**Background**

Restaurants that light their tables with cordless lamps must collect, charge and put them out again every day. They need a wire shelf cart that charges 36 lamps at once. Staff wheel it empty to a wall outlet, park it, plug it in and load it. It isn't moved while loaded.

**Goals**

- Hold and charge 36 lamps, each up to 115 mm across the base, 300 mm tall and 0.23 to 2.2 kg.
- Any lamp goes on at any angle, by hand, with nothing to plug in.
- Show at each place whether it is free, charging or full.
- One faulty lamp must not stop the others.
- Staff can reset shelf heights in steps of 30 mm or less, without special tools.

**Constraints**

- Lamp base: a round recess 21 mm across and 8 mm deep, widened to 26 mm over its first 1.5 mm. A 15 mm island in it carries a centre contact and a circular track of 5 mm radius. The island's face is not frozen: it may lie flush with the base or up to 5 mm above it.
- Lamp supply: 12 to 15 V DC, up to 0.6 A. A full lamp draws a small current, not yet measured.
- One NEMA 5-15 plug, 120 V. Only extra-low voltage may be touchable where lamps are placed. A 150 N pull on the cord must not loosen any mains part.
- Frame within 680 x 510 mm in plan and 1,400 mm high without lamps. Castors may swing out beyond it.
- Mass without lamps: 28 kg at most, for two people to lift over a step.
- Lamp surfaces sag 3 mm at most when full.
- Indoors, wiped daily with a damp cloth; drips from lamps are normal.
- 500 a year. Factory cost up to $650, tooling up to $80,000.

## Design

**Thirty-six lamps in a small plan**

Thirty-six lamps of 2.2 kg are 79 kg, and they need 36 x 0.6 = 21.6 A at about 15 V. Those two numbers and the 115 mm bases set the layout.

I give each lamp a 130 mm pitch, which leaves 15 mm between the widest bases. Two levels of eighteen lose. Six by three at that pitch takes 780 mm, over the 680 mm limit. Five by four fits only with its rows about 123 mm apart, 8 mm between lamps, and the load on a shelf rises by half to 390 N. Three levels of twelve, four by three, fit a tray of 595 x 440 mm. Each carries 12 x 2.2 x 9.81 = 260 N and draws 7.2 A.

A fourth shelf at the bottom takes the power equipment. The three lamp surfaces lie about 262, 846 and 1,253 mm above the floor. The middle lamps have about 345 mm up to the slack loop of the lead above them. The bottom tray gets the spare height, some 520 mm, because people must bend and reach in under the next shelf.

**A shelf that stays flat**

Four shelves, alike but for one plate added to the lowest, need one welding jig, which helps the tooling budget. The mat is fourteen 3 mm wires, 607 mm long, lying on three cross rods and the lower short edge rods. The middle cross rod takes about 180/602 of the load, 78 N, over a span of 447 mm. At 9 mm diameter, with free ends and the load spread evenly, it sags 5 x 78 x 447³ / (384 x 205,000 x 322) = 1.4 mm, at 61 MPa. A 7.94 mm rod would sag 2.3 mm, too much once the other sags are added.

The cross rods hand their load to the long edges. A single 5 mm rod there would see a bending moment of about 8.6 Nm, or 700 MPa, which S355 can't take. So each edge is a truss: two 5 mm rods, 25 mm apart on the long sides, with a 3.5 mm zigzag welded between them. The same moment is now a pull of 344 N in a rod, 18 MPa. The upper rods also stand 14 mm above the mat, so the trusses fence the tray in.

The rods and wires are cut from stock and the zigzags are bent on a CNC wire bender. Everything is resistance welded, the cross rods get a fillet on each side of their spots, and the whole shelf is chromed afterwards.

**Height steps without a spanner**

Welded shelves can't be reset. Clamp screws at sixteen corners need a tool and work loose. I use a wedge. Each post is a 25.4 mm tube with a 1.5 mm wall and a groove 0.5 mm deep every 25.4 mm. Two ABS sleeve halves close round it, and their inner rib drops into a groove. A collar with a conical bore in each shelf corner slides down over them.

The taper is 1.5 degrees a side. Its tangent, 0.026, is far below any likely friction, so the joint holds itself; load tightens it and a tap from below frees it. A full shelf puts about 77 N on each corner, and up to twice that on two of them if the floor is uneven.

An upward pull on a shelf can free its wedges, so a catch sits on every collar: a bought quick-release clamp for 25.4 mm tube, closed on the post by hand. It carries no lamps. The collar stands 2 mm above its sleeves, so that the clamp bears on the collar and not on them, and the posts rise one groove step above the top shelf to make room for its catches. If two corners take the whole empty cart, each catch holds 26 x 9.81 / 2 = 128 N. At a friction of 0.1 that needs a pull of 128 / (2 x 3.14 x 0.1) = 204 N in the band, which a cam lever gives easily. The levers lie outside the trays, which still lift out past them.

The post grooves are ground with a ribbed wheel, nine at a plunge. That needs no rolling machine, and 1.0 mm of wall is left under them. The sleeve halves are all one moulding, 16,000 a year. The collars are turned from 33.7 mm pipe.

A turned insert in each post's foot takes an M10 castor stem. Loaded, the cart weighs about 105 kg; if an uneven floor lifts one wheel, the two beside it take about half each, 53 kg. Bought 75 mm swivel castors rated at 60 kg cover that. The front two have pedal brakes.

**A dock for a foot that isn't frozen**

Each dock is an upright ring, 20 mm across and 7 mm high on a 25 mm flange. It leans slightly, so the 21 mm recess centres as the lamp comes down. Inside are two sprung pins, one at the centre and one 5 mm out for the circular track, so any angle works.

The contact face can lie anywhere from 0 to 5 mm up, so the pins get 6 mm of stroke. Their tips stand 0.5 mm under the ring's rim, and fully pressed they are level with the film. Both together push 2 N at most; the lightest lamp weighs 0.23 x 9.81 = 2.26 N. That is a thin margin, and the price of the long stroke; it stays open until a pin with a softer spring is chosen.

The tray body is injection moulded in flame-retardant polycarbonate. A vacuum-formed sheet would need a cheaper tool, but then 36 holes drilled and every boss glued on, 1,500 times a year. The moulding brings rings, holes, ribs and screw bosses at once. Pins and light pipes press into their holes with barbs and close them against drips. A self-adhesive black film covers the top.

Under each row of docks hangs one circuit board, held by four screws. The pins' lower plungers simply bear on its pads, so nothing is soldered to them. Each dock has its own current limiter and a three-colour LED under a light pipe, 74 mm from the dock's centre and clear of the base. The boards' circuits are not drawn: limiters and LEDs aren't in the model yet and must be designed before release.

A laser-cut aluminium plate, 1.52 mm thick, closes the tray. Steel of that gauge would add 2 kg a tray and push the cart to about 32 kg. Thinner steel could pass, but it would need a coating. The tray has 1 mm of play on each side in its fence and scalloped corners that clear the collars, and it lifts straight out of the fence; the lower two must then be tilted to pass between the posts.

**One plug, three supplies**

A single large supply would put 21.6 A on one lead, and one fault would darken all 36 places. Three standard 120 W desktop supplies, 15 V and 8 A each, cost less than a special one and separate the trays. They are tied to the bottom shelf. A three-outlet strip feeds them through short detachable leads, so no mains wire is cut or spliced. At about 88 % efficiency and a power factor near 1 the cart takes 360 / 0.88 / 120 = 3.4 A.

The strip is screwed to a steel plate welded on seven mat wires, which takes the pull of the cord. Its earth lead has its own screw there. The DC leads of the two upper trays are tied to the inner side of the rear left post, and each ends in a screw-locked plug under its tray.

**Putting it together**

1. Weld and chrome the shelves.
2. On each tray body, stick on the film and press in the pins and light pipes. Screw in the boards from below, wire them to the socket on the base plate, and screw on the plate.
3. Press the inserts into the posts, clip on the lowest sleeves and lower the bottom shelf onto them. Slide a catch down each post onto the collar and close it.
4. Fit the castors with their lock washers, then the supplies, strip, earth lead and short leads.
5. Add sleeves, shelf, catches and tray for each level from the bottom up, and lock each DC plug.
6. Push in the post caps and tie the leads.

**Against the brief**

- 36 lamps, 115 mm bases: met, 130 mm pitch.
- Lamp height 300 mm: met, about 345 mm at the tightest place.
- Any angle, contact face 0 to 5 mm up: to be tested. A flush face uses the pins' whole 6 mm stroke, with nothing left for tolerances, and the lightest lamp then seats with only 0.26 N to spare. Besides softer springs, the pins need seats sunk by part of the 1 mm that a 5 mm face leaves over.
- Free, charging, full: to be tested. "Full" depends on the small current a full lamp goes on drawing, which must be measured.
- One faulty lamp: the limiter should hold a short to about 0.9 A. With eleven lamps at 0.6 A that makes 7.5 A of the supply's 8 A. To be tested.
- 12 to 15 V at 0.6 A: the supply's current is enough, 12 x 0.6 = 7.2 A of 8 A. I estimate 13.6 V at the lamp; to be tested.
- Height steps: the step is met, 25.4 mm against 30 mm. Each move means opening the shelf's four catches and closing them again. Moving an upper shelf also means cutting and renewing the lead's ties, and the lead's slack limits how far a tray can go up. For those shelves the goal is still open: they need reusable ties and leads long enough for the highest setting.
- Frame: met, 629 x 474 mm over the catches and 1,278 mm high over the post caps, within 680 x 510 x 1,400 mm. A raised brake pedal can swing 68 mm beyond that.
- Mass: met by calculation, about 26 kg of the 28 allowed: posts 4, shelves 9, trays 8, the rest 5. The bought parts' weights are estimates and must be confirmed by weighing. The cart must be lifted by its posts, since an upward pull on a shelf can free its wedges. People will grip the shelves all the same and could drop the cart on their feet, so the catch at every corner keeps the collar down on its sleeve. That it does so even with the empty cart hung from any one shelf is to be tested. A catch left open holds nothing, so each lever must get a red mark that shows while it is open; the model has none yet.
- Sag: met by calculation, 2.2 mm of 3 mm. The cross rod gives 1.4 mm and the trusses and the mat wires about 0.2 mm each, 1.8 mm in all under the lamps. That is for an even load. Lamps in three rows load the middle more and add about 0.2 mm, and the tray's own weight another 0.2 mm. The sum leaves out the tray's stiffness; it is to be tested, together with the cross rods' welds. Cross rods of 7.94 mm would save 0.6 kg on the cart, but the sum would come to about 3.3 mm, over the limit. The long sides' rods are 25 mm apart because at 24 mm the 9 mm cross rods would raise the mat against the short zigzags.
- One plug, only extra-low voltage at the docks: one plug is met. The docks get 15 V DC, but the supplies' specification must still demand reinforced insulation from the mains. Posts and upper shelves have no earth lead, only chance contact through the metal catches; they rely on sheathed cords and insulated cases.
- Cord pull of 150 N: to be tested, since the grip is in the bought strip.
- Drips and wiping: to be tested. The docks' holes are closed, but water can collect in the rings round the pins, so each ring needs a drain notch before the test. The cart has no protection rating and must not be hosed.
- Cost and tooling: not costed; quotes must be set against $650 a cart and $80,000 of tooling before release. The repeated shelf, tray and sleeve half and the standard supplies serve them.

One more weak spot: the sleeve halves snap on the post by only 0.25 mm a side. That holds the halves themselves until the collar comes down, and nothing more.

design.py (build123d, millimetres) builds the pieces and their assembly, and ends with product, the parts list, where each made piece names the folder of its shop programs. Its other words: bodies: what moves as one, the first standing still; joins: how the copies of a body hold; joints: a tree, each at 0 in the pose drawn; rolls: how it runs on the floor; cables: drawn only; order: each copy with the way it comes from, and how far; show: about six seconds of the product at work; along: threaded on before the wire is fixed; carries: the load of its use; yearly: how many are made in a year; spec: the ratings, loads, sizes and flows of such a product. Part 1 of 2:

FILE: design.py
"""Charging trolley for 36 cordless lamps: four wire shelves on grooved posts, three charging trays."""
from math import asin, atan2, cos, degrees, hypot, radians, sin, sqrt, tan

from build123d import *


UP = (Align.CENTER, Align.CENTER, Align.MIN)
DOWN = (Align.CENTER, Align.CENTER, Align.MAX)

# Posts
POST_X, POST_Y = 288.5, 211
POST_D, POST_TOP = 25.4, 1275.4
POST_WALL = 1.5
POST_BORE = POST_D - 2 * POST_WALL
GROOVE_PITCH, GROOVE_R, GROOVE_DEEP, GROOVES = 25.4, 0.8, 0.5, 45  # ground where the trade rolls them
FIRST_GROOVE = 12  # under the post's top; a sleeve's rib lies as far under its own
LEVELS = [POST_TOP - n * GROOVE_PITCH for n in (44, 40, 17, 1)]  # tops of the sleeves; the top shelf's catches need the step above it
CAP_H, CAP_DEEP = 3, 13
INSERT_L, INSERT_FLANGE = 26, 2  # threaded insert in the post's foot
INSERT_GRIP, INSERT_KNURL = 0.08, 0.3  # its oversize, and the depth of the knurl that takes up the raw bore's scatter
CASTOR_H, STEM_D, STEM_L = 100, 10, 25  # the castor's stem, M10 x 1.5

# Lock washer on each castor stem, DIN 127 B M10
SPRING_WASHER_OD = 18.1  # outer diameter, greatest
SPRING_WASHER_S = 2.2  # thickness, pressed flat
SPRING_WASHER_B = 3.5  # width of the section
POST_FOOT = CASTOR_H + SPRING_WASHER_S + INSERT_FLANGE

# Corner lock; heights in a shelf count from the top of its sleeves
SLEEVE_D, SLEEVE_H, SLEEVE_GAP, TAPER = 29, 42, 0.6, 1.5
TONGUE_W, TONGUE_L, TONGUE_PLAY = 8, 2.5, 0.2  # tongues and notches of the sleeve halves
TONGUES = [(POST_D / 2, -20), (-POST_D / 2, -32)]
COLLAR_D, COLLAR_H, COLLAR_EDGE = 33.7, 44, 0.3  # it stands above the sleeves, so that the catch bears on it
CATCH_D, CATCH_H, CATCH_GRIP = 33, 12, 0.04  # clamp on the post over each collar; its bore is drawn so much under the post
WEDGE = 0.04  # the collar's bore is so much under the sleeve when it is tapped home

# Shelf
ROD_D, CROSS_D, ZIGZAG_D, WIRE_D = 5, 9, 3.5, 3
WIRE_EDGE = 0.5  # chamfer on every free wire end
ROD_OUT = 12.5  # the trusses stand outside the posts' axes
EDGE_X, EDGE_Y = POST_X + ROD_OUT, POST_Y + ROD_OUT
ROD_MITRE = degrees(asin(ROD_OUT / (COLLAR_D / 2)))  # the rods' ends lie flat against the collars
ROD_SHORT_OF = sqrt((COLLAR_D / 2) ** 2 - ROD_OUT**2)
LONG_ROD, SHORT_ROD = 2 * (POST_X - ROD_SHORT_OF), 2 * (POST_Y - ROD_SHORT_OF)
UPPER_Z, LOWER_Z = -12, -37
SET_DOWN = 0.3  # wires sink into each other under the welding electrodes
CROSS_Z = LOWER_Z + (ROD_D + CROSS_D) / 2 - SET_DOWN
END_Z = CROSS_Z + (CROSS_D - ROD_D) / 2  # the lower short rods carry the mat's ends, level with the cross rods
WIRE_Z = END_Z + (ROD_D + WIRE_D) / 2 - SET_DOWN
MAT_Z = WIRE_Z + WIRE_D / 2
WAVE, WAVE_R, WAVE_END = 60, 6, 20
LONG_ZIGZAG, SHORT_ZIGZAG = (9, UPPER_Z - LOWER_Z), (6, UPPER_Z - END_Z)  # crests, rod to rod
CROSS_L, CROSS_XS = 2 * EDGE_Y + ROD_D, (-3 * WAVE, 0, 3 * WAVE)
WIRE_L, WIRE_PITCH, WIRES = 2 * EDGE_X + ROD_D, 29.5, 14
WIRE_YS = [(k - (WIRES - 1) / 2) * WIRE_PITCH for k in range(WIRES)]

# Tray; heights count from its underside
TRAY_L, TRAY_W, TRAY_H, WALL, DRAFT = 595, 440, 25.5, 3, 1
SCALLOP_R, CORNER_R, RIM_R = 33, 5, 4
CEILING = TRAY_H - WALL
FILM_T, FILM_INSET, FILM_PLAY = 0.5, 5, 0.6
DOCK_PITCH = 130
DOCK_XS, DOCK_YS = [k * DOCK_PITCH for k in (-1.5, -0.5, 0.5, 1.5)], [k * DOCK_PITCH for k in (-1, 0, 1)]
DOCKS = [(x, y) for y in DOCK_YS for x in DOCK_XS]
RING_FOOT, FOOT_H, RING_TOP, RING_MOUTH, RING_H, RING_LEAN = 25, 1.2, 20, 17, 7, 0.4
PIN_OFFSET, PIN_D, PIN_FLANGE, PLUNGER_D, PIN_STROKE = 5, 2.4, 3.5, 1.6, 6
PIN_BOSS_D, PIN_BOSS_H = 6, 4  # each is pressed into a boss under the dock's floor
PINS = [(x + dx, y) for x, y in DOCKS for dx in (0, PIN_OFFSET)]
LED_OFFSET, DOT_D = -52, 5
PIPE_D, PIPE_L = 4, 15.5  # light pipe from each dot down to its LED
BARB = 0.04  # ring barbs on pins and pipes, drawn as the holes have squeezed them
LEDS = [(x + LED_OFFSET, y + LED_OFFSET) for x, y in DOCKS]
RIB_T, RIB_H, RIB_ROOT, RIB_DRAFT, RIB_XS = 1.8, 15, 0.7, 0.6, (-240, -130, 0, 130, 240)  # ribs
BOSS_D, PILOT_D, BEAM_Y, BOSS_Y = 7.4, 3.1, 65, 205  # screw bosses
PLATE_T, PLATE_PLAY = 1.52, 0.8  # base plate
PLATE_SCREWS = [(i * x, j * y) for x, y in ((RIB_XS[-1], BEAM_Y), (RIB_XS[-1], BOSS_Y), (RIB_XS[-2], BOSS_Y)) for i in (-1, 1) for j in (-1, 1)]
SCREW_D, SCREW_L, SCREW_HEAD, SCREW_HEAD_H, SCREW_HOLE = 3.5, 13, 6.6, 2.9, 4.5
BOARD_X, BOARD_Y, BOARD_T = (-255, 225), (-59, 9), 1.6  # one board under each row of docks
BOARD_Z = CEILING - RIB_H - BOARD_T
BOARD_HOLES = [(x - 35, -12) for x in DOCK_XS]
BOARD_SCREWS = [(x, row + y) for row in DOCK_YS for x, y in BOARD_HOLES]
FEED_PITCH, FEED_DRILL = 5, 1.3  # screw terminal: plus and minus in, plus and minus on to the next board
FEEDS = [(-249, -4 - k * FEED_PITCH) for k in range(4)]
SOCKET_AT, SOCKET_NECK, SOCKET_L, SOCKET_FLANGE = (-275, 6 * WIRE_PITCH), 12, 12, 2  # DC inlet
SOCKET_HOLE, SOCKET_TAG, TAG_PITCH = 12.2, 4.5, 4
JACK_D, JACK_L, JACK_DROP, JACK_TAIL = 5.5, 9.5, 13.5, 24  # DC plug 5.5 x 2.5; its tail lies between two mat wires
LOCK_D, LOCK_PITCH, LOCK_L, LOCK_RING = 8, 0.75, 5, 11  # the plug's ring screws on the socket's nose

# Castors; heights count from the floor
WHEEL_D, WHEEL_W, HUB_L, AXLE_D, TRAIL = 75, 25, 29, 8, 28
FORK_TOP, FORK_T, HEAD_D, KING_D = 86, 2.5, 44, 12
AXLE_AT, PEDAL_AT = (TRAIL, WHEEL_D / 2), (49, 77)
PEDAL_PIN, PEDAL_LIFT = 5, 30
POCKET_D, POCKET_R, POCKETS = 5, 26.5, 16  # in each side of a wheel, between hub and tread

# Power supplies and leads on the bottom shelf
SUPPLY, SUPPLY_X, SUPPLY_WIRES = (168, 62, 35), -150, (6, 9, 12)  # each lies along one of these mat wires
C13_NOSE, C13_BODY, C13_RELIEF = (23, 15.5, 17), (28, 21, 35), 20  # IEC 60320 C13 connector in each supply's C14 inlet
C14_PLAY, C14_PINS, C14_PIN, C14_GRIP = 0.5, [(-7, -2), (7, -2), (0, 2)], (2, 4, 12), 0.04  # the connector's contacts grip the pins
SPLITTER, SPLITTER_AT = (44, 180, 40), (155, WIRE_YS[SUPPLY_WIRES[1]])  # a power strip
OUTLET_YS, CORD_X = (-40, 0, 40), -13  # its three NEMA 5-15R outlets face the supplies, its cord leaves to the front
CASE_R, GRIP_L = 3, 15
MOUNT_W, MOUNT_L, MOUNT_T = 60, 220, 1.9  # plate under the strip and over a cross rod: it takes the cord's pull
EAR_W, EAR_T, EAR_Y, EARTH_Y = 12, 3, 3.5 * WIRE_PITCH, -70  # the strip's fixing ears and its earth lead
MOUNT_SCREWS = [(0, EAR_Y), (0, -EAR_Y), (14, -EAR_Y)]  # two for the ears, one for the earth alone
BOLT_D, BOLT_HEAD, BOLT_HEAD_H, NUT_AF, NUT_H = 4, 8, 3.1, 7, 5  # their M4 pan heads and lock nuts
EAR_SCREW_L, EARTH_SCREW_L = 12, 10
TIE_W, TIE_T, TIE_SPAN, TIE_PITCH = 4.8, 1.3, 90, 90  # cable ties
LEAD_D, CORD_D, LEAD_TURN = 4.5, 7.8, -76  # the DC leads rise on the inner side of the rear left post, between collar and tray
PLUG, PLUG_RELIEF, PLUG_AT = (26, 24, 40), 22, (-180, -167)  # the mains plug, stowed on the mat
COIL_AT, COIL_L, COIL_R = (25, -64), 120, 28  # its 1.8 m cord lies coiled under the lowest tray

# Ring terminal of the earth lead, M4
RING_TERMINAL_HOLE = 4.3  # hole in the ring
RING_TERMINAL_B = 8  # ring's outer diameter
RING_TERMINAL_T = 0.75  # ring thickness
RING_TERMINAL_F = 7  # from the stud's axis to the sleeve
RING_TERMINAL_H = 10  # sleeve length
RING_TERMINAL_BARREL = 3.3  # barrel's outer diameter; its bore is BARREL - 2 T
RING_TERMINAL_BARRELL = 4.8  # barrel length
RING_TERMINAL_SLEEVE = 4.3  # sleeve diameter before crimping


def make_post():
    with BuildPart() as post:
        with BuildSketch(Plane.XZ):
            with Locations((POST_BORE / 2, 0)):
                Rectangle(POST_WALL, POST_TOP - POST_FOOT, align=(Align.MIN, Align.MAX))
            with Locations([(POST_D / 2 + GROOVE_R - GROOVE_DEEP, -FIRST_GROOVE - k * GROOVE_PITCH) for k in range(GROOVES)]):
                Circle(GROOVE_R, mode=Mode.SUBTRACT)
        revolve(axis=Axis.Z)
    return post.part


def make_post_insert():
    with BuildPart() as insert:
        Cylinder((POST_BORE + INSERT_GRIP) / 2, INSERT_L - INSERT_FLANGE, align=UP)
        chamfer(insert.edges().sort_by(Axis.Z)[-1], 1)
        Cylinder(POST_D / 2, INSERT_FLANGE, align=DOWN)
        Hole(STEM_D / 2)
    return insert.part


def cone_r(depth):
    """Radius of the locking cone so far under the sleeve's top."""
    return SLEEVE_D / 2 + depth * tan(radians(TAPER))


def make_sleeve_half():
    with BuildPart() as half:
        with BuildSketch(Plane.XZ):
            Polygon((POST_D / 2, 0), (POST_D / 2, -SLEEVE_H), (cone_r(SLEEVE_H), -SLEEVE_H), (cone_r(0), 0), align=None)
            with Locations((POST_D / 2 + GROOVE_R - GROOVE_DEEP, -FIRST_GROOVE)):
                Circle(GROOVE_R)  # the rib that lies in the post's groove
        revolve(axis=Axis.Z)
        with BuildPart(mode=Mode.INTERSECT):  # one side; its two tongues reach round the post and snap on it
            with BuildSketch(Plane.XZ.offset(-SLEEVE_GAP / 2)):
                Rectangle(COLLAR_D, SLEEVE_H, align=(Align.CENTER, Align.MAX))
            extrude(amount=-COLLAR_D / 2, taper=DRAFT)
            with Locations([(x, 0, z) for x, z in TONGUES]):
                Box(POST_D / 2, 2 * TONGUE_L, TONGUE_W)
            with Locations([(-x, 0, z) for x, z in TONGUES]):
                Box(POST_D / 2, 2 * (TONGUE_L + SLEEVE_GAP), TONGUE_W + 2 * TONGUE_PLAY, mode=Mode.SUBTRACT)
    return half.part


def make_collar():
    with BuildPart() as collar:
        Cylinder(COLLAR_D / 2, COLLAR_H, align=UP)
        Cone(cone_r(SLEEVE_H) - WEDGE / 2, cone_r(SLEEVE_H - COLLAR_H) - WEDGE / 2, COLLAR_H, align=UP, mode=Mode.SUBTRACT)
        chamfer(collar.edges().filter_by(GeomType.CIRCLE).sort_by(SortBy.RADIUS)[-2:], COLLAR_EDGE)
    return collar.part


def edge_rod(length):
    """Along x; the mitred ends leave the +y side longer."""
    with BuildPart() as rod:
        Cylinder(ROD_D / 2, length + 2 * ROD_D, rotation=(0, 90, 0))
        for side in (-1, 1):
            split(bisect_by=Plane((side * length / 2, 0, 0), z_dir=(-side, tan(radians(ROD_MITRE)), 0)))
    return rod.part


def make_long_rod():
    return edge_rod(LONG_ROD)


def make_short_rod():
    return edge_rod(SHORT_ROD)


def straight_wire(d, length):
    with BuildPart() as wire:
        with BuildSketch(Plane.YZ):
            Circle(d / 2)
        extrude(amount=length / 2, both=True)
        chamfer(wire.edges().filter_by(GeomType.CIRCLE), WIRE_EDGE)
    return wire.part


def make_cross_rod():
    return straight_wire(CROSS_D, CROSS_L)


def make_mat_wire():
    return straight_wire(WIRE_D, WIRE_L)


def zigzag_slope(rod_to_rod):
    """Slope of the legs, in radians, at which the round crests sink into both rods by the set-down."""
    rise = rod_to_rod - ROD_D - ZIGZAG_D + 2 * SET_DOWN - 2 * WAVE_R
    return atan2(rise, WAVE / 2) + asin(2 * WAVE_R / hypot(rise, WAVE / 2))


def zigzag_corners(crests, rod_to_rod):
    slope = tan(zigzag_slope(rod_to_rod))
    high, half = slope * WAVE / 4, (crests - 1) * WAVE / 2
    waves = [(k * WAVE / 2 - half, 0, high * (-1) ** k) for k in range(2 * crests - 1)]
    return [(-half - WAVE_END, 0, high - slope * WAVE_END), *waves, (half + WAVE_END, 0, high - slope * WAVE_END)]


def zigzag(crests, rod_to_rod):
    with BuildPart() as wire:
        with BuildLine() as path:
            FilletPolyline(zigzag_corners(crests, rod_to_rod), radius=WAVE_R)
        with BuildSketch(Plane(path.wire() @ 0, z_dir=path.wire() % 0)):
            Circle(ZIGZAG_D / 2)
        sweep()
        chamfer(wire.faces().filter_by(GeomType.PLANE).edges(), WIRE_EDGE)
    return wire.part


def make_long_zigzag():
    return zigzag(*LONG_ZIGZAG)


def make_short_zigzag():
    return zigzag(*SHORT_ZIGZAG)


def make_splitter_plate():
    with BuildPart() as plate:
        with BuildSketch():
            RectangleRounded(MOUNT_W, MOUNT_L, CORNER_R)
        extrude(amount=MOUNT_T)
        with Locations(MOUNT_SCREWS):
            Hole(SCREW_HOLE / 2)
    return plate.part


def tray_outline(inset=0, corner=CORNER_R):
    with BuildSketch() as outline:
        Rectangle(TRAY_L - 2 * inset, TRAY_W - 2 * inset)
        with GridLocations(TRAY_L, TRAY_W, 2, 2):
            Circle(SCALLOP_R + inset, mode=Mode.SUBTRACT)
        fillet(outline.vertices(), corner)
    return outline.sketch


def tray_ribs():
    """Under the top wall. The boards are screwed against the low ribs and bosses; the deep ones stand on the base plate."""
    deep, lean = CEILING - PLATE_T, tan(radians(RIB_DRAFT))
    with BuildPart() as ribs:
        with Locations((0, 0, CEILING)):
            Box(TRAY_L, TRAY_W + 2 * WALL, WALL, align=UP)
        with BuildSketch(Plane.XY.offset(CEILING)):
            with Locations([(x, 0) for x in RIB_XS]):
                Rectangle(RIB_T, TRAY_W)
        extrude(amount=-RIB_H, taper=RIB_DRAFT)
        with BuildSketch(Plane.XY.offset(CEILING)):
            with Locations((0, -BEAM_Y), (0, BEAM_Y)):
                Rectangle(2 * RIB_XS[-1], RIB_T)
        extrude(amount=-deep, taper=RIB_DRAFT)
        bosses = [(x, y, deep) for x, y in PLATE_SCREWS] + [(x, y, RIB_H) for x, y in BOARD_SCREWS]
        for x, y, high in bosses:
            with Locations((x, y, CEILING)):
                Cone(BOSS_D / 2 - high * lean, BOSS_D / 2, high, align=DOWN)
        roots = ribs.edges().filter_by(lambda e: abs(e.center().Z - CEILING) < 0.01)
        fillet([e for e in roots if abs(e.center().Y) < TRAY_W / 2 + 1 and abs(e.center().X) < TRAY_L / 2 - 1], RIB_ROOT)
        for x, y, high in bosses:
            with Locations((x, y, CEILING)):
                Cone(PILOT_D / 2, PILOT_D / 2 - high * lean, high, align=DOWN, mode=Mode.SUBTRACT)
    return ribs.part


def dock_ring():
    """An upright ring on a thin flange."""
    foot, outer, inner = RING_FOOT / 2, RING_TOP / 2, RING_MOUTH / 2
    with BuildPart() as ring:
        with BuildSketch(Plane.XZ) as section:
            Polygon((inner - RING_LEAN, 0), (foot, 0), (foot - RING_LEAN, FOOT_H), (outer + RING_LEAN, FOOT_H), (outer, RING_H), (inner, RING_H), align=None)
            fillet(section.vertices().filter_by_position(Axis.Y, FOOT_H, RING_H), 0.6)
        revolve(axis=Axis.Z)
    return ring.part


def make_tray_body():
    with BuildPart() as tray:
        extrude(tray_outline(), TRAY_H, taper=DRAFT)
        fillet(tray.edges().group_by(Axis.Z)[-1], RIM_R)
        with BuildPart(mode=Mode.SUBTRACT) as hollow:
            extrude(tray_outline(WALL, CORNER_R - WALL), CEILING, taper=DRAFT)
            fillet(hollow.edges().group_by(Axis.Z)[-1], RIM_R - WALL)
        add(tray_ribs() & hollow.part)
        with Locations([(x, y, TRAY_H) for x, y in DOCKS]):
            add(dock_ring())
        with Locations([(x, y, CEILING) for x, y in PINS]):
            Cone(PIN_BOSS_D / 2 - RING_LEAN, PIN_BOSS_D / 2, PIN_BOSS_H, align=DOWN)
        with Locations(PINS):
            Hole(PIN_D / 2)
        with Locations(LEDS):
            Hole(PIPE_D / 2)
    return tray.part


def make_top_film():
    with BuildPart() as film:
        with BuildSketch():
            add(tray_outline(FILM_INSET, 2))
            with Locations(DOCKS):
                Circle(RING_FOOT / 2 + FILM_PLAY, mode=Mode.SUBTRACT)
            with Locations(LEDS):
                Circle(DOT_D / 2 + FILM_PLAY, mode=Mode.SUBTRACT)
        extrude(amount=FILM_T)
    return film.part


def make_base_plate():
    with BuildPart() as plate:
        extrude(tray_outline(WALL + PLATE_PLAY), PLATE_T)
        with Locations(PLATE_SCREWS):
            Hole(SCREW_HOLE / 2)
        with Locations(SOCKET_AT):
            Hole(SOCKET_HOLE / 2)
    return plate.part


def make_dock_board():
    with BuildPart() as board:
        with BuildSketch():
            with Locations((sum(BOARD_X) / 2, sum(BOARD_Y) / 2)):
                Rectangle(BOARD_X[1] - BOARD_X[0], BOARD_Y[1] - BOARD_Y[0])
        extrude(amount=BOARD_T)
        with Locations(BOARD_HOLES):
            Hole(SCREW_HOLE / 2)
        with Locations(FEEDS):
            Hole(FEED_DRILL / 2)
    return board.part


# Bought parts

def make_catch():
    """Quick-release tube clamp, closed: ears at +y, lever along the +x side."""
    with BuildPart() as catch:
        Cylinder(CATCH_D / 2, CATCH_H, align=UP)
        with Locations((0, 18, 0)):
            Box(16, 16, CATCH_H, align=UP)
        Cylinder((POST_D - CATCH_GRIP) / 2, 3 * CATCH_H, mode=Mode.SUBTRACT)
        with Locations((0, 20, 0)):
            Box(2, 20, 3 * CATCH_H, mode=Mode.SUBTRACT)  # the split
        with Locations((0, 21, CATCH_H / 2)):
            Cylinder(2.5, 22, rotation=(0, 90, 0))  # bolt through both ears
        with Locations((14.25, 21, CATCH_H / 2)):
            Box(12.5, 8, CATCH_H - 2)  # cam
        with Locations((19, 8.5, CATCH_H / 2)):
            Box(3, 33, CATCH_H - 2)  # lever
    return catch.part


def make_post_cap():
    with BuildPart() as cap:
        Cylinder(POST_D / 2, CAP_H, align=UP)
        fillet(cap.edges().sort_by(Axis.Z)[-1], CAP_H - 0.5)
        Cylinder(POST_BORE / 2 - 1.2, CAP_DEEP, align=DOWN)
        with Locations([(0, 0, -k * CAP_DEEP / 4) for k in (1, 2, 3)]):
            Cylinder(POST_BORE / 2 + 0.05, 1)  # oversize ribs, drawn as the tube has squeezed them
        Cylinder(POST_BORE / 2 - 2.8, CAP_DEEP, align=DOWN, mode=Mode.SUBTRACT)
    return cap.part


def pan_screw(d, length, head, head_h, point):
    with BuildPart() as screw:
        Cylinder(head / 2, head_h, align=UP)
        fillet(screw.edges().sort_by(Axis.Z)[-1], 1.2)
        Cylinder(d / 2, length, align=DOWN)
        chamfer(screw.edges().sort_by(Axis.Z)[0], point)
    return screw.part


def make_screw():
    return pan_screw(SCREW_D, SCREW_L, SCREW_HEAD, SCREW_HEAD_H, 1.4)


def make_splitter_screw():
    return pan_screw(BOLT_D, EAR_SCREW_L, BOLT_HEAD, BOLT_HEAD_H, 0.5)


def make_earth_screw():
    return pan_screw(BOLT_D, EARTH_SCREW_L, BOLT_HEAD, BOLT_HEAD_H, 0.5)

def hex_nut(d, flats, high):
    with BuildPart() as nut:
        with BuildSketch():
            RegularPolygon(flats / 2, 6, major_radius=False)
            Circle(d / 2, mode=Mode.SUBTRACT)
        extrude(amount=high)
    return nut.part


def make_lock_nut():
    return hex_nut(BOLT_D, NUT_AF, NUT_H)


def make_spring_washer_washer():
    with BuildPart() as washer:
        Cylinder(SPRING_WASHER_OD / 2, SPRING_WASHER_S, align=(Align.CENTER, Align.CENTER, Align.MIN))
        Cylinder(SPRING_WASHER_OD / 2 - SPRING_WASHER_B, 3 * SPRING_WASHER_S, mode=Mode.SUBTRACT)
        with Locations(Location((SPRING_WASHER_OD / 2, 0, SPRING_WASHER_S / 2), (30, 0, 0))):  # the slanting split
            Box(SPRING_WASHER_OD / 2, 0.12 * SPRING_WASHER_B + 0.1, 4 * SPRING_WASHER_S, mode=Mode.SUBTRACT)
    return washer.part


def make_ring_terminal_terminal():
    with BuildPart() as terminal:
        with BuildSketch():
            Circle(RING_TERMINAL_B / 2)
            with Locations((RING_TERMINAL_F / 2 - 0.1, 0)):
                Rectangle(RING_TERMINAL_F - 0.2, 0.85 * RING_TERMINAL_BARREL)  # the neck, which runs into the barrel
            Circle(RING_TERMINAL_HOLE / 2, mode=Mode.SUBTRACT)
        extrude(amount=RING_TERMINAL_T)
        with BuildSketch(Plane.YZ.offset(RING_TERMINAL_F - 0.8)):
            with Locations((0, RING_TERMINAL_BARREL / 2)):
                Circle(RING_TERMINAL_BARREL / 2)
                Circle(RING_TERMINAL_BARREL / 2 - RING_TERMINAL_T, mode=Mode.SUBTRACT)
        extrude(amount=RING_TERMINAL_BARRELL)
    return terminal.part

def make_ring_terminal_sleeve():
    with BuildPart() as sleeve:
        with BuildSketch(Plane.YZ.offset(RING_TERMINAL_F)):
            with Locations((0, RING_TERMINAL_BARREL / 2)):
                Circle(RING_TERMINAL_SLEEVE / 2)
                Circle(RING_TERMINAL_BARREL / 2 + 0.03, mode=Mode.SUBTRACT)
        extrude(amount=RING_TERMINAL_H)
        fillet(sleeve.edges().filter_by(GeomType.CIRCLE).group_by(Axis.X)[-1].sort_by(SortBy.RADIUS)[-1], 0.2)
    return sleeve.part


def make_contact_pin():
    """Its flange sits on the dock's floor, level with the film. The long plunger meets the lamp, the short one the board's pad."""
    reach = WALL + RIB_H
    with BuildPart() as pin:
        Cylinder(PLUNGER_D / 2, FILM_T + PIN_STROKE, align=UP)
        Cylinder(PLUNGER_D / 2, reach, align=DOWN)
        fillet(pin.edges().filter_by(GeomType.CIRCLE), 0.5)
        Cylinder(PIN_FLANGE / 2, FILM_T, align=UP)
        Cylinder(PIN_D / 2, reach - 1, align=DOWN)
        with Locations((0, 0, -2), (0, 0, -5)):
            Cylinder(PIN_D / 2 + BARB, 1)
    return pin.part


def make_light_pipe():
    """Its head covers the hole in the tray, flush with the film."""
    with BuildPart() as pipe:
        Cylinder(DOT_D / 2, FILM_T, align=UP)
        Cylinder(PIPE_D / 2, PIPE_L, align=DOWN)
        with Locations((0, 0, -WALL / 2)):
            Cylinder(PIPE_D / 2 + BARB, 1)
    return pipe.part


def make_dc_socket():
    with BuildPart() as socket:
        Cylinder(SOCKET_NECK / 2, SOCKET_L, align=UP)
        Cylinder(SOCKET_NECK / 2 + 1, SOCKET_FLANGE, align=DOWN)
        with Locations((0, 0, -SOCKET_FLANGE - LOCK_L)):
            Cylinder(LOCK_D / 2, LOCK_L, align=UP)
            Cylinder(JACK_D / 2, JACK_L + 0.5, align=UP, mode=Mode.SUBTRACT)
        with Locations((0, 0, SOCKET_L), (-TAG_PITCH, 0, SOCKET_L)):
            Box(0.5, 2.5, SOCKET_TAG, align=UP)
    return socket.part


def make_socket_nut():
    return hex_nut(SOCKET_NECK, 14, 4)


def make_dc_plug():
    """Its shoulder meets the socket's nose at z = 0."""
    with BuildPart() as plug:
        with Locations((0, 0, -3)):
            Cylinder(LOCK_RING / 2, JACK_DROP - LOCK_L + 2, align=DOWN)
        fillet(plug.edges().sort_by(Axis.Z)[0], 2)
        Cylinder(JACK_D / 2, JACK_L, align=UP)
        Cylinder(JACK_D / 2, 3, align=DOWN)
        Cylinder(LOCK_D / 2 - 0.5, 1.5, align=DOWN)
        with Locations((0, 0, LOCK_L - JACK_DROP)):
            Cone(4, 3, JACK_TAIL, rotation=(0, 90, 0), align=UP)
    return plug.part


def make_dc_plug_ring():
    """Its lip draws the plug's shoulder against the socket."""
    with BuildPart() as ring:
        Cylinder(LOCK_RING / 2, LOCK_L - 1, align=UP)
        Cylinder(LOCK_RING / 2, 2.8, align=DOWN)
        with Locations((0, 0, -1.5)):
            Cylinder(LOCK_D / 2, 2 * LOCK_L, align=UP, mode=Mode.SUBTRACT)
        Hole(JACK_D / 2 + 0.1)
    return ring.part


def end_face(size, x, y):
    """The middle of a case's side that looks along (x, y); its z points outward and its y up."""
    return Plane((x * size[0] / 2, y * size[1] / 2, size[2] / 2), x_dir=(-y, x, 0), z_dir=(x, y, 0))


def c13_nose(play=0, grip=0):
    """The connector's nose with its slots, or with play the room round the inlet's pins."""
    wide, high, long = C13_NOSE
    with BuildPart() as nose:
        Box(wide + 2 * play, high + 2 * play, long, align=DOWN)
        chamfer(nose.edges().filter_by(Axis.Z).group_by(Axis.Y)[-1], 4.5)
        with Locations([(x, y, -long) for x, y in C14_PINS]):
            Box(C14_PIN[0] - grip, *C14_PIN[1:], align=UP, mode=Mode.SUBTRACT)
    return nose.part


def make_power_supply():
    """The C14 inlet is at +x, the DC lead's grip at -x."""
    with BuildPart() as supply:
        Box(*SUPPLY, align=UP)
        fillet(supply.edges(), CASE_R)
        with Locations(end_face(SUPPLY, -1, 0)):
            Cone(6, 4.5, GRIP_L, align=UP)
        with Locations(end_face(SUPPLY, 1, 0)):
            add(c13_nose(play=C14_PLAY), mode=Mode.SUBTRACT)
    return supply.part


def make_mains_splitter():
    with BuildPart() as splitter:
        Box(*SPLITTER, align=UP)
        fillet(splitter.edges(), CASE_R)
        with BuildSketch():
            SlotCenterToCenter(2 * EAR_Y, EAR_W, rotation=90)
        extrude(amount=EAR_T)
        with Locations(MOUNT_SCREWS[:2]):
            Hole(SCREW_HOLE / 2)
        with Locations([Pos(Y=y) * end_face(SPLITTER, -1, 0).location for y in OUTLET_YS]):
            add(make_plug_blades(), mode=Mode.SUBTRACT)
        with Locations(Pos(X=CORD_X) * end_face(SPLITTER, 0, -1).location):
            Cone(6, 4.5, GRIP_L, align=UP)
        with Locations(Pos(Y=EARTH_Y) * end_face(SPLITTER, 1, 0).location):
            Cone(3.5, 2.5, GRIP_L, align=UP)
    return splitter.part


def plug_body(size, relief):
    wide, high, long = size
    with BuildPart() as plug:
        with BuildSketch():
            RectangleRounded(wide, high, high / 3)
        extrude(amount=long)
        fillet(plug.faces().sort_by(Axis.Z)[-1].edges(), 4)
        with Locations((0, 0, long)):
            Cone(7, 5, relief, align=UP)
    return plug.part


def make_mains_plug():
    """NEMA 5-15P, its blades along -z."""
    return plug_body(PLUG, PLUG_RELIEF)


def make_plug_blades():
    with BuildPart() as blades:
        with Locations((-6.35, 5.2), (6.35, 5.2)):
            Box(1.5, 6.35, 17.5, align=DOWN)
        with Locations((0, -6.7)):
            Cylinder(2.4, 20.6, align=DOWN)
    return blades.part


def make_lead_plug():
    with BuildPart() as plug:
        add([make_mains_plug(), make_plug_blades()])
    return plug.part


def make_lead_connector():
    with BuildPart() as connector:
        add([plug_body(C13_BODY, C13_RELIEF), c13_nose(grip=C14_GRIP)])
    return connector.part


def cable_tie(bundle, head_y):
    """Drawn tight round the bundle's outline, its head on the +y side."""
    with BuildPart() as tie:
        with BuildSketch():
            offset(bundle, TIE_T)
            with Locations((0, head_y)):
                Rectangle(8, 5.6, align=(Align.CENTER, Align.MIN))
            add(bundle, mode=Mode.SUBTRACT)
        extrude(amount=TIE_W / 2, both=True)
    return tie.part


def make_supply_tie():
    """Round the case and the mat wires under it."""
    _, wide, high = SUPPLY
    with BuildSketch() as bundle:
        with Locations((0, (high - WIRE_D) / 2)):
            Rectangle(wide, high + WIRE_D)
        fillet(bundle.vertices().group_by(Axis.Y)[-1], CASE_R)
        fillet(bundle.vertices().group_by(Axis.Y)[0], WIRE_D / 2)
    return cable_tie(bundle.sketch, high)


def make_post_tie():
    """Round the post and the leads beside it."""
    with BuildSketch() as bundle:
        Circle(POST_D / 2)
        with Locations((0, (POST_D + LEAD_D) / 2)):
            RectangleRounded(2 * LEAD_D + 1, LEAD_D + 0.5, LEAD_D / 2)
    return cable_tie(bundle.sketch, POST_D / 2 + LEAD_D + 0.25)


def make_castor_head():
    with BuildPart() as head:
        with Locations((0, 0, FORK_TOP + 0.2)):
            Cylinder(HEAD_D / 2, 5, align=UP)  # cup of the ball race
            fillet(head.edges().sort_by(Axis.Z)[-1], 3)
            Cylinder(HEAD_D / 2 - 5, 7, align=UP)
            fillet(head.edges().sort_by(Axis.Z)[-1], 1.5)
            Cylinder(KING_D / 2, FORK_T + 0.4, align=DOWN)
        with Locations((0, 0, FORK_TOP - FORK_T - 0.2)):
            Cylinder(KING_D / 2 + 3, 2, align=DOWN)
        with BuildSketch(Plane.XY.offset(CASTOR_H)):
            RegularPolygon(9.5, 6, major_radius=False)
        extrude(amount=-7)
        with Locations((0, 0, CASTOR_H)):
            Cylinder(STEM_D / 2, STEM_L, align=UP)
        chamfer(head.edges().sort_by(Axis.Z)[-1], 1)
    return head.part


def make_castor_fork(brake=False):
    """A pressed channel under a round crown, with its riveted axle."""
    outside, tail = HUB_L + 2 * FORK_T, 38
    with BuildPart() as fork:
        with BuildSketch(Plane.XZ):
            with BuildLine():
                Polyline((-14, FORK_TOP), (-14, FORK_TOP - 12), (TRAIL - 11, WHEEL_D / 2 - 7))
                Polyline((TRAIL + 13, WHEEL_D / 2), (tail, FORK_TOP - 12), (tail, FORK_TOP), (-14, FORK_TOP))
                ThreePointArc((TRAIL - 11, WHEEL_D / 2 - 7), (TRAIL, WHEEL_D / 2 - 13), (TRAIL + 13, WHEEL_D / 2))
            make_face()
            if brake:  # ears for the pedal's rivet
                with Locations((PEDAL_AT[0] - 9, PEDAL_AT[1])):
                    RectangleRounded(32, 16, 6)
        extrude(amount=outside / 2, both=True)
        with Locations((0, 0, FORK_TOP)):
            Cylinder(HEAD_D / 2, 10, align=DOWN)
        with Locations((0, 0, FORK_TOP - FORK_T)):
            Cylinder(HEAD_D / 2 - FORK_T, 10, align=DOWN, mode=Mode.SUBTRACT)
            Box(2 * WHEEL_D, HUB_L, FORK_TOP, align=(Align.MIN, Align.CENTER, Align.MAX), mode=Mode.SUBTRACT)
        with Locations((0, 0, FORK_TOP - 10)):
            Box(HEAD_D, HUB_L, FORK_TOP, align=DOWN, mode=Mode.SUBTRACT)
        with Locations((tail, 0, FORK_TOP)):
            Box(WHEEL_D, HUB_L, 10, align=(Align.MIN, Align.CENTER, Align.MAX), mode=Mode.SUBTRACT)
        with Locations((0, 0, FORK_TOP)):
            Hole(KING_D / 2 + 0.1, FORK_T)
        for at, d in ((AXLE_AT, AXLE_D), (PEDAL_AT, PEDAL_PIN))[: 1 + brake]:
            with Locations(Plane.XZ * Location(at)):
                Cylinder(d / 2, outside)
                with Locations((0, 0, -outside / 2), (0, 0, outside / 2)):
                    Cylinder(d * 0.75, 4)
                with Locations((0, 0, -outside / 2 - 2), (0, 0, outside / 2 + 2)):
                    Cylinder(d / 4, 4, mode=Mode.SUBTRACT)  # the rivets' hollow ends
    return fork.part


def make_brake_fork():
    return make_castor_fork(brake=True)


def make_castor_wheel():
    with BuildPart() as wheel:
        with Locations(Plane.XZ * Location(AXLE_AT)):
            Cylinder(WHEEL_D / 2, WHEEL_W)
            fillet(wheel.edges().filter_by(GeomType.CIRCLE), 6)
            with Locations((0, 0, -WHEEL_W / 2), (0, 0, WHEEL_W / 2)):
                Cylinder(WHEEL_D / 2 - 7, 3, mode=Mode.SUBTRACT)
                with PolarLocations(POCKET_R, POCKETS):
                    Cylinder(POCKET_D / 2, 12, mode=Mode.SUBTRACT)
            Cylinder(WHEEL_D / 2 - 15, HUB_L - 0.4)  # hub with its thread guards
            fillet(wheel.edges().group_by(Axis.Y)[0] + wheel.edges().group_by(Axis.Y)[-1], 2.5)
            Cylinder(AXLE_D / 2 + 0.1, HUB_L, mode=Mode.SUBTRACT)
    return wheel.part


def make_brake_pedal():
    """Pressed down: its shoe bears on the tread. A toe pushes the upper tab forward to release it."""
    with BuildPart() as pedal:
        with BuildSketch(Plane.XZ):
            with Locations(PEDAL_AT):
                Circle(5.5)
                Polygon((0, -5), (7, -5), (30, -32), (34, -28), (13, 1), (0, 5), align=None)
                Polygon((0, 2), (6, 2), (24, 17), (21, 21), (0, 8), align=None)
                Polygon((3, -3), (5, -16), (11, -22), (19, -16), (9, -3), align=None)
            with Locations(AXLE_AT):
                Circle(WHEEL_D / 2, mode=Mode.SUBTRACT)
            with Locations(PEDAL_AT):
                Circle(PEDAL_PIN / 2 + 0.1, mode=Mode.SUBTRACT)
        extrude(amount=HUB_L / 2 - 0.2, both=True)
        fillet(pedal.faces().sort_by(Axis.Y)[0].edges().filter_by(GeomType.LINE).sort_by(Axis.X)[-3:], 1)
    return pedal.part


CORNERS = [(-POST_X, -POST_Y), (POST_X, -POST_Y), (POST_X, POST_Y), (-POST_X, POST_Y)]
FRONT, REAR = CORNERS[:2], CORNERS[2:]
TRAY_ZS = [level + MAT_Z for level in LEVELS[1:]]
DECK = LEVELS[0] + MAT_Z
SPLITTER_Z = DECK + MOUNT_T
MOUNT_HOLES = [(SPLITTER_AT[0] + x, SPLITTER_AT[1] + y) for x, y in MOUNT_SCREWS]
SUPPLY_PLACES = [Location((SUPPLY_X, WIRE_YS[w], DECK)) for w in SUPPLY_WIRES]
SPLITTER_PLACE = Location((*SPLITTER_AT, SPLITTER_Z))
INLETS = [place * end_face(SUPPLY, 1, 0).location for place in SUPPLY_PLACES]
OUTLETS = [SPLITTER_PLACE * Pos(Y=y) * end_face(SPLITTER, -1, 0).location for y in OUTLET_YS]
TIE_ZS = [[low + k * TIE_PITCH for k in range(1, int((high - low) / TIE_PITCH))] for low, high in zip(LEVELS[1:], LEVELS[2:])]
LONG_SIDES = [Location((0, EDGE_Y, 0)), Location((0, -EDGE_Y, 0), (0, 0, 180))]
SHORT_SIDES = [Location((EDGE_X, 0, 0), (0, 0, -90)), Location((-EDGE_X, 0, 0), (0, 0, 90))]

if __name__ == "__main__":
    post, insert, cap, sleeve, collar = make_post(), make_post_insert(), make_post_cap(), make_sleeve_half(), make_collar()
    long_rod, short_rod, cross_rod, mat_wire = make_long_rod(), make_short_rod(), make_cross_rod(), make_mat_wire()
    long_zigzag, short_zigzag = make_long_zigzag(), make_short_zigzag()
    body, film, plate, board, screw = make_tray_body(), make_top_film(), make_base_plate(), make_dock_board(), make_screw()
    pin, pipe, socket, nut = make_contact_pin(), make_light_pipe(), make_dc_socket(), make_socket_nut()
    dc_plug, dc_ring, lead_plug, lead_connector = make_dc_plug(), make_dc_plug_ring(), make_lead_plug(), make_lead_connector()
    head, fork, brake_fork, wheel, pedal = make_castor_head(), make_castor_fork(), make_brake_fork(), make_castor_wheel(), make_brake_pedal()
    supply, supply_tie, post_tie = make_power_supply(), make_supply_tie(), make_post_tie()
    washer, splitter_screw, lock_nut, catch = make_spring_washer_washer(), make_splitter_screw(), make_lock_nut(), make_catch()
    earth_place = Location((*MOUNT_HOLES[2], SPLITTER_Z), (0, 0, -90))
    plug_place = Location((*PLUG_AT, DECK + PLUG[1] / 2), (-90, 0, 0))
    assembly = Compound(children=[
        *[Location((x, y, POST_TOP)) * post for x, y in CORNERS],  # Post
        *[Location((x, y, POST_FOOT)) * insert for x, y in CORNERS],  # Post insert
        *[Location((x, y, POST_TOP)) * cap for x, y in CORNERS],  # Post cap
        *[Location((x, y, z), (0, 0, a)) * sleeve for z in LEVELS for a in (0, 180) for x, y in CORNERS],  # Sleeve half
        *[Location((x, y, z - SLEEVE_H)) * collar for z in LEVELS for x, y in CORNERS],  # Collar
        *[Location((x, y, z - SLEEVE_H + COLLAR_H), (0, 0, 180 + 90 * k)) * catch for z in LEVELS for k, (x, y) in enumerate(CORNERS)],  # Catch
        *[Pos(Z=z + dz) * side * long_rod for z in LEVELS for dz in (LOWER_Z, UPPER_Z) for side in LONG_SIDES],  # Long rod
        *[Pos(Z=z + dz) * side * short_rod for z in LEVELS for dz in (END_Z, UPPER_Z) for side in SHORT_SIDES],  # Short rod
        *[Pos(Z=z + (LOWER_Z + UPPER_Z) / 2) * side * long_zigzag for z in LEVELS for side in LONG_SIDES],  # Long zigzag
        *[Pos(Z=z + (END_Z + UPPER_Z) / 2) * side * short_zigzag for z in LEVELS for side in SHORT_SIDES],  # Short zigzag
        *[Location((x, 0, z + CROSS_Z), (0, 0, 90)) * cross_rod for z in LEVELS for x in CROSS_XS],  # Cross rod
        *[Location((0, y, z + WIRE_Z)) * mat_wire for z in LEVELS for y in WIRE_YS],  # Mat wire
        *[Location((0, 0, z)) * body for z in TRAY_ZS],  # Tray body
        *[Location((0, 0, z + TRAY_H)) * film for z in TRAY_ZS],  # Top film
        *[Location((0, 0, z)) * plate for z in TRAY_ZS],  # Base plate
        *[Location((0, y, z + BOARD_Z)) * board for z in TRAY_ZS for y in DOCK_YS],  # Dock board
        *[Location((x, y, z + TRAY_H)) * pin for z in TRAY_ZS for x, y in PINS],  # Contact pin
        *[Location((x, y, z + TRAY_H)) * pipe for z in TRAY_ZS for x, y in LEDS],  # LED light pipe
        *[Location((x, y, z + BOARD_Z), (180, 0, 0)) * screw for z in TRAY_ZS for x, y in BOARD_SCREWS],  # Board screw
        *[Location((x, y, z), (180, 0, 0)) * screw for z in TRAY_ZS for x, y in PLATE_SCREWS],  # Plate screw
        *[Location((*SOCKET_AT, z)) * socket for z in TRAY_ZS],  # DC socket
        *[Location((*SOCKET_AT, z + PLATE_T)) * nut for z in TRAY_ZS],  # Socket nut
        *[Location((*SOCKET_AT, z - SOCKET_FLANGE - LOCK_L)) * dc_plug for z in TRAY_ZS],  # DC plug
        *[Location((*SOCKET_AT, z - SOCKET_FLANGE - LOCK_L)) * dc_ring for z in TRAY_ZS],  # DC plug ring
        *[place * supply for place in SUPPLY_PLACES],  # Power supply
        *[place * Location((dx, 0, 0), (90, 90, 0)) * supply_tie for place in SUPPLY_PLACES for dx in (-TIE_SPAN / 2, TIE_SPAN / 2)],  # Supply tie
        *[place * lead_connector for place in INLETS],  # Lead connector
        *[place * lead_plug for place in OUTLETS],  # Lead plug
        Location((*SPLITTER_AT, DECK)) * make_splitter_plate(),  # Splitter plate-1
        SPLITTER_PLACE * make_mains_splitter(),  # Mains splitter-1
        *[Location((x, y, SPLITTER_Z + EAR_T)) * splitter_screw for x, y in MOUNT_HOLES[:2]],  # Splitter screw
        earth_place * make_ring_terminal_terminal(),  # Earth terminal-1
        earth_place * make_ring_terminal_sleeve(),  # Earth terminal sleeve-1
        earth_place * Pos(Z=RING_TERMINAL_T) * make_earth_screw(),  # Earth screw-1
        *[Location((x, y, DECK), (180, 0, 0)) * lock_nut for x, y in MOUNT_HOLES],  # Lock nut
        *[Location((*CORNERS[3], z), (0, 0, LEAD_TURN)) * post_tie for bay in TIE_ZS for z in bay],  # Post tie
        plug_place * make_mains_plug(),  # Mains plug-1
        plug_place * make_plug_blades(),  # Plug blades-1
        *[Location((x, y, CASTOR_H)) * washer for x, y in CORNERS],  # Lock washer
        *[Location(at) * head for at in FRONT],  # Brake castor head
        *[Location(at) * brake_fork for at in FRONT],  # Brake castor fork
        *[Location(at) * wheel for at in FRONT],  # Brake castor wheel
        *[Location(at) * pedal for at in FRONT],  # Brake pedal
        *[Location(at) * head for at in REAR],  # Castor head
        *[Location(at) * fork for at in REAR],  # Castor fork
        *[Location(at) * wheel for at in REAR],  # Castor wheel
    ])


def made(folder, material, finish, **more):
    return {"folder": folder, "material": material, "finish": finish, **more}


def bought(name, material, finish, grams, **more):
    return {"bought": name, "material": material, "finish": finish, "grams": grams, **more}

def thread(male, d, pitch, start, end):
    return [{"male": male, "d": d, "pitch": pitch, "from": [0, 0, start], "to": [0, 0, end]}]


LEFT, RIGHT, FORE, BACK, BELOW, ABOVE = (-1, 0, 0), (1, 0, 0), (0, -1, 0), (0, 1, 0), (0, 0, -1), (0, 0, 1)


def ids(piece, count, batch=0):
    """Names of the copies in one shelf, tray or board."""
    return [f"{piece}-{batch * count + k + 1}" for k in range(count)]


def put(copies, way=ABOVE, travel=50):
    return {"put": copies, "from": way, "travel": travel}


joins, order, castors, cables, bodies, joints = [], [], [], [], {"frame": []}, []

for s in range(len(LEVELS)):  # each shelf is resistance welded in a jig
    collars, longs, shorts = ids("Collar", 4, s), ids("Long rod", 4, s), ids("Short rod", 4, s)
    long_zigs, short_zigs = ids("Long zigzag", 2, s), ids("Short zigzag", 2, s)
    crosses, wires = ids("Cross rod", len(CROSS_XS), s), ids("Mat wire", WIRES, s)
    for rods, zigs, ends in ((longs, long_zigs, ((2, 3), (0, 1))), (shorts, short_zigs, ((1, 2), (0, 3)))):
        joins += [[rod, other, "weld"] for k, rod in enumerate(rods) for other in (zigs[k % 2], *(collars[e] for e in ends[k % 2]))]
    joins += [[cross, rod, "weld"] for cross in crosses for rod in longs[:2]]  # these carry the mat: a 3 mm MIG fillet on each side of the spot
    joins += [[wire, rod, "weld"] for wire in wires for rod in crosses + shorts[:2]]
    for k, half in enumerate(ids("Sleeve half", 8, s)):
        joins.append([half, f"Post-{k % 4 + 1}", "snap"])  # holds only the half itself, until the collar squeezes its rib into the groove
        joins.append([half, collars[k % 4], "press"])  # a self-locking wedge that load tightens and a tap from below frees
    joins += [[clamp, f"Post-{k + 1}", "press"] for k, clamp in enumerate(ids("Catch", 4, s))]  # closed by its lever; keeps the collar down
    layers = [longs[:2], crosses + shorts[:2], wires, long_zigs + short_zigs, longs[2:] + shorts[2:]]
    if s == 0:
        joins += [["Splitter plate-1", wire, "weld"] for wire in wires[6:13]]
        layers.append(["Splitter plate-1"])
    order.append({"group": f"shelf {s}", "steps": [{"put": collars}, *map(put, layers)]})

for t in range(len(TRAY_ZS)):
    tray, sheet, base, inlet = (f"{piece}-{t + 1}" for piece in ("Tray body", "Top film", "Base plate", "DC socket"))
    sealed = ids("Contact pin", len(PINS), t) + ids("LED light pipe", len(LEDS), t)
    joins += [[part, tray, "press"] for part in sealed]  # up to their flanges; their ring barbs close the holes against drips
    joins.append([sheet, tray, "glue"])  # self-adhesive
    joins += [[base, wire, "rests"] for wire in ids("Mat wire", WIRES, t + 1)]
    order.append({"group": f"base {t}", "steps": [{"put": [base]}, put([inlet], BELOW), put([f"Socket nut-{t + 1}"])]})
    order.append({"group": f"tray {t}", "steps": [
        {"put": [tray]}, put([sheet]), put(sealed), put(ids("Dock board", len(DOCK_YS), t), BELOW), put(ids("Board screw", len(BOARD_SCREWS), t), BELOW),
        put([f"@base {t}"], BELOW), put(ids("Plate screw", len(PLATE_SCREWS), t), BELOW)]})

order += [{"put": ids("Post", 4)}, put(ids("Post insert", 4), BELOW)]
joins += [[f"{piece}-{k}", f"Post-{k}", "press"] for piece in ("Post insert", "Post cap") for k in range(1, 5)]  # knurled; ribbed
for k, (x, y) in enumerate(CORNERS):
    kind, n = ("Brake castor", k + 1) if k < 2 else ("Castor", k - 1)
    unit = [f"{kind} {part}-{n}" for part in ("head", "fork", "wheel")]
    bodies |= {f"fork {k}": [unit[1]], f"wheel {k}": [unit[2]]}
    joints += [{"name": f"swivel {k}", "type": "hinge", "on": "frame", "moves": f"fork {k}", "at": [x, y, FORK_TOP], "axis": [0, 0, 1]},
               {"name": f"wheel {k}", "type": "hinge", "on": f"fork {k}", "moves": f"wheel {k}", "at": [x + TRAIL, y, WHEEL_D / 2], "axis": [0, 1, 0]}]
    if k < 2:
        unit.append(f"Brake pedal-{n}")
        bodies[f"pedal {k}"] = [unit[3]]
        joints[-1]["after"] = {f"pedal {k}": PEDAL_LIFT}
        joints.append({"name": f"pedal {k}", "type": "hinge", "on": f"fork {k}", "moves": f"pedal {k}", "at": [x + PEDAL_AT[0], y, PEDAL_AT[1]],
                       "axis": [0, -1, 0], "range": [0, PEDAL_LIFT], "holds_by": [unit[3], unit[1]]})  # by the unit's own over-centre spring
    castors += [put([f"Lock washer-{k + 1}"], BELOW), put(unit, BELOW)]

ties, post_ties = ids("Supply tie", 2 * len(SUPPLY_WIRES)), ids("Post tie", sum(map(len, TIE_ZS)))
for k, tie in enumerate(ties):
    w = SUPPLY_WIRES[k // 2]
    joins += [[tie, other, "tie"] for other in (f"Power supply-{k // 2 + 1}", f"Mat wire-{w}", f"Mat wire-{w + 2}")]
joins += [[tie, "Post-4", "tie"] for tie in post_ties] + [["Mains plug-1", f"Mat wire-{w}", "rests"] for w in (2, 3)]
for k in (1, 2, 3):  # plugged in by hand and held by the spring contacts
    joins += [[f"Lead plug-{k}", "Mains splitter-1", "press"], [f"Lead connector-{k}", f"Power supply-{k}", "press"]]
for s, level in enumerate(LEVELS):
    order += [put(ids("Sleeve half", 4, 2 * s), BACK), put(ids("Sleeve half", 4, 2 * s + 1), FORE)]
    order.append(put([f"@shelf {s}"], travel=POST_TOP - level + 50))
    order.append(put(ids("Catch", 4, s), travel=POST_TOP - level + 50))
    if s:
        order += [put([f"@tray {s - 1}"], travel=POST_TOP - level + 50), {"put": [f"DC plug-{s}", f"DC plug ring-{s}"], "path": [[0, 0, -20], [-80, 0, 0]]}]
    else:
        order += [*castors, put(ids("Power supply", 3) + ["Mains splitter-1", "Earth terminal-1", "Earth terminal sleeve-1", "Mains plug-1", "Plug blades-1"]),
                  put(ids("Splitter screw", 2) + ["Earth screw-1"]), put(ids("Lock nut", 3), BELOW), {"put": ties, "in_place": "tied"},
                  {"put": ids("Lead plug", 3), "path": [[-25, 0, 0], [0, 0, 60]]}, {"put": ids("Lead connector", 3), "path": [[20, 0, 0], [0, 0, 60]]}]
order += [put(ids("Post cap", 4)), {"put": post_ties, "in_place": "tied"}]


def cable(d, *points, finish="black rubber"):
    cables.append({"d": d, "finish": finish, "through": [["frame", list(at), list(way)] for at, way in points]})


def beside_post(z, lane, off=COLLAR_D / 2 + 1):
    """A point of a DC lead on its way up the rear left post."""
    return (Location((*CORNERS[3], z), (0, 0, LEAD_TURN)) * Pos(lane * LEAD_D / 2, off + LEAD_D / 2)).position, ABOVE


def tip(place, length):
    """Where the cord leaves a grip that stands so far out of that face."""
    return (place * Pos(Z=length)).position


lap = [(1, FORE), (1, RIGHT), (1, BACK), (-1, BACK), (-1, LEFT), (-1, FORE)]
coil = [((COIL_AT[0] + end * COIL_L / 2 + COIL_R * u, COIL_AT[1] + COIL_R * v, DECK + CORD_D * (0.5 + k / len(lap))), (-v, u, 0))
        for k, (end, (u, v, _)) in enumerate(3 * lap + lap[:1])]
cable(CORD_D, ((PLUG_AT[0], PLUG_AT[1] + PLUG[2] + PLUG_RELIEF, DECK + PLUG[1] / 2), BACK), ((COIL_AT[0] - COIL_L, COIL_AT[1] - COIL_R, DECK + CORD_D / 2), RIGHT),
      *coil, (tip(SPLITTER_PLACE * Pos(X=CORD_X) * end_face(SPLITTER, 0, -1).location, GRIP_L), BACK))

# The strip's earth goes to the shelf that it is screwed to. Sheathed cords and insulated cases part all other metal from the mains.
earth_x, earth_y = MOUNT_HOLES[2][0], MOUNT_HOLES[2][1] - RING_TERMINAL_F - RING_TERMINAL_H
cable(2.8, (tip(SPLITTER_PLACE * Pos(Y=EARTH_Y) * end_face(SPLITTER, 1, 0).location, GRIP_L), RIGHT), ((earth_x + 40, earth_y, SPLITTER_Z + 10), FORE),
      ((earth_x + 20, earth_y - 20, SPLITTER_Z + 5), LEFT), ((earth_x, earth_y, SPLITTER_Z + RING_TERMINAL_BARREL / 2), BACK), finish="green plastic")

for t, z in enumerate(TRAY_ZS):
    start, end = tip(OUTLETS[t], PLUG[2] + PLUG_RELIEF), tip(INLETS[t], C13_BODY[2] + C13_RELIEF)
    cable(CORD_D, (start, LEFT), ((start + end) / 2 + Vector(0, 0, 25), (end - start).normalized()), (end, LEFT))
    grip = tip(SUPPLY_PLACES[t] * end_face(SUPPLY, -1, 0).location, GRIP_L)
    tail = Vector(SOCKET_AT[0] + JACK_TAIL, SOCKET_AT[1], z - SOCKET_FLANGE - JACK_DROP)
    lead = [(grip, LEFT), (grip + Vector(8 * t - 35, 22, 12 - 5 * t), BACK)]
    if t:
        lane = 3 - 2 * t
        for level, bay in zip(LEVELS[1 : t + 1], TIE_ZS):
            lead += [beside_post(level - SLEEVE_H, lane), beside_post(level + 5, lane), *[beside_post(at, lane, POST_D / 2) for at in bay]]
        lead += [(tail + Vector(25, 18, -18), (0, -1, 1))]  # a loop of slack, so that the tray can be lifted
    else:
        lead += [(tail + Vector(25, -25, -12), BACK)]
    cable(LEAD_D, *lead, (tail, LEFT))
    for pole, finish in enumerate(("red plastic", "black plastic")):  # 1.3 mm2 wires from the socket to the rear board, and on from board to board
        start = (SOCKET_AT[0] - pole * TAG_PITCH, SOCKET_AT[1], z + SOCKET_L + SOCKET_TAG / 2), FORE
        for row in DOCK_YS[::-1]:
            into, onward = (Vector(x - 5, row + y, z + BOARD_Z + BOARD_T + 3) for x, y in FEEDS[pole::2])
            cable(2.6, start, (into + Vector(-20 - 5 * pole, 25, 4 * pole), FORE), (into, RIGHT), finish=finish)
            start = onward, LEFT

STEEL = "mild steel S235"
ROD_STEEL = "structural steel S355"
CASTOR, BRAKE_CASTOR = "swivel castor 75 x 25, stem M10 x 25, 60 kg", "swivel castor 75 x 25, stem M10 x 25, brake, 60 kg"
STEM = thread(True, STEM_D, 1.5, CASTOR_H, CASTOR_H + STEM_L)
EARTH_TERMINAL = "crimp ring terminal M4, red, 0.5-1.5 mm2"
DC_SOCKET = "DC barrel socket, locking, panel 5.5 x 2.5, M12, high current, 24 V 10 A"
DC_PLUG = "DC plug 5.5 x 2.5, right angle, with screw lock, 10 A"
product = {
    "name": "Charging trolley for 36 cordless lamps",
    "yearly": 500,
    "pieces": {
        "Post": made("post", STEEL, "chrome"),
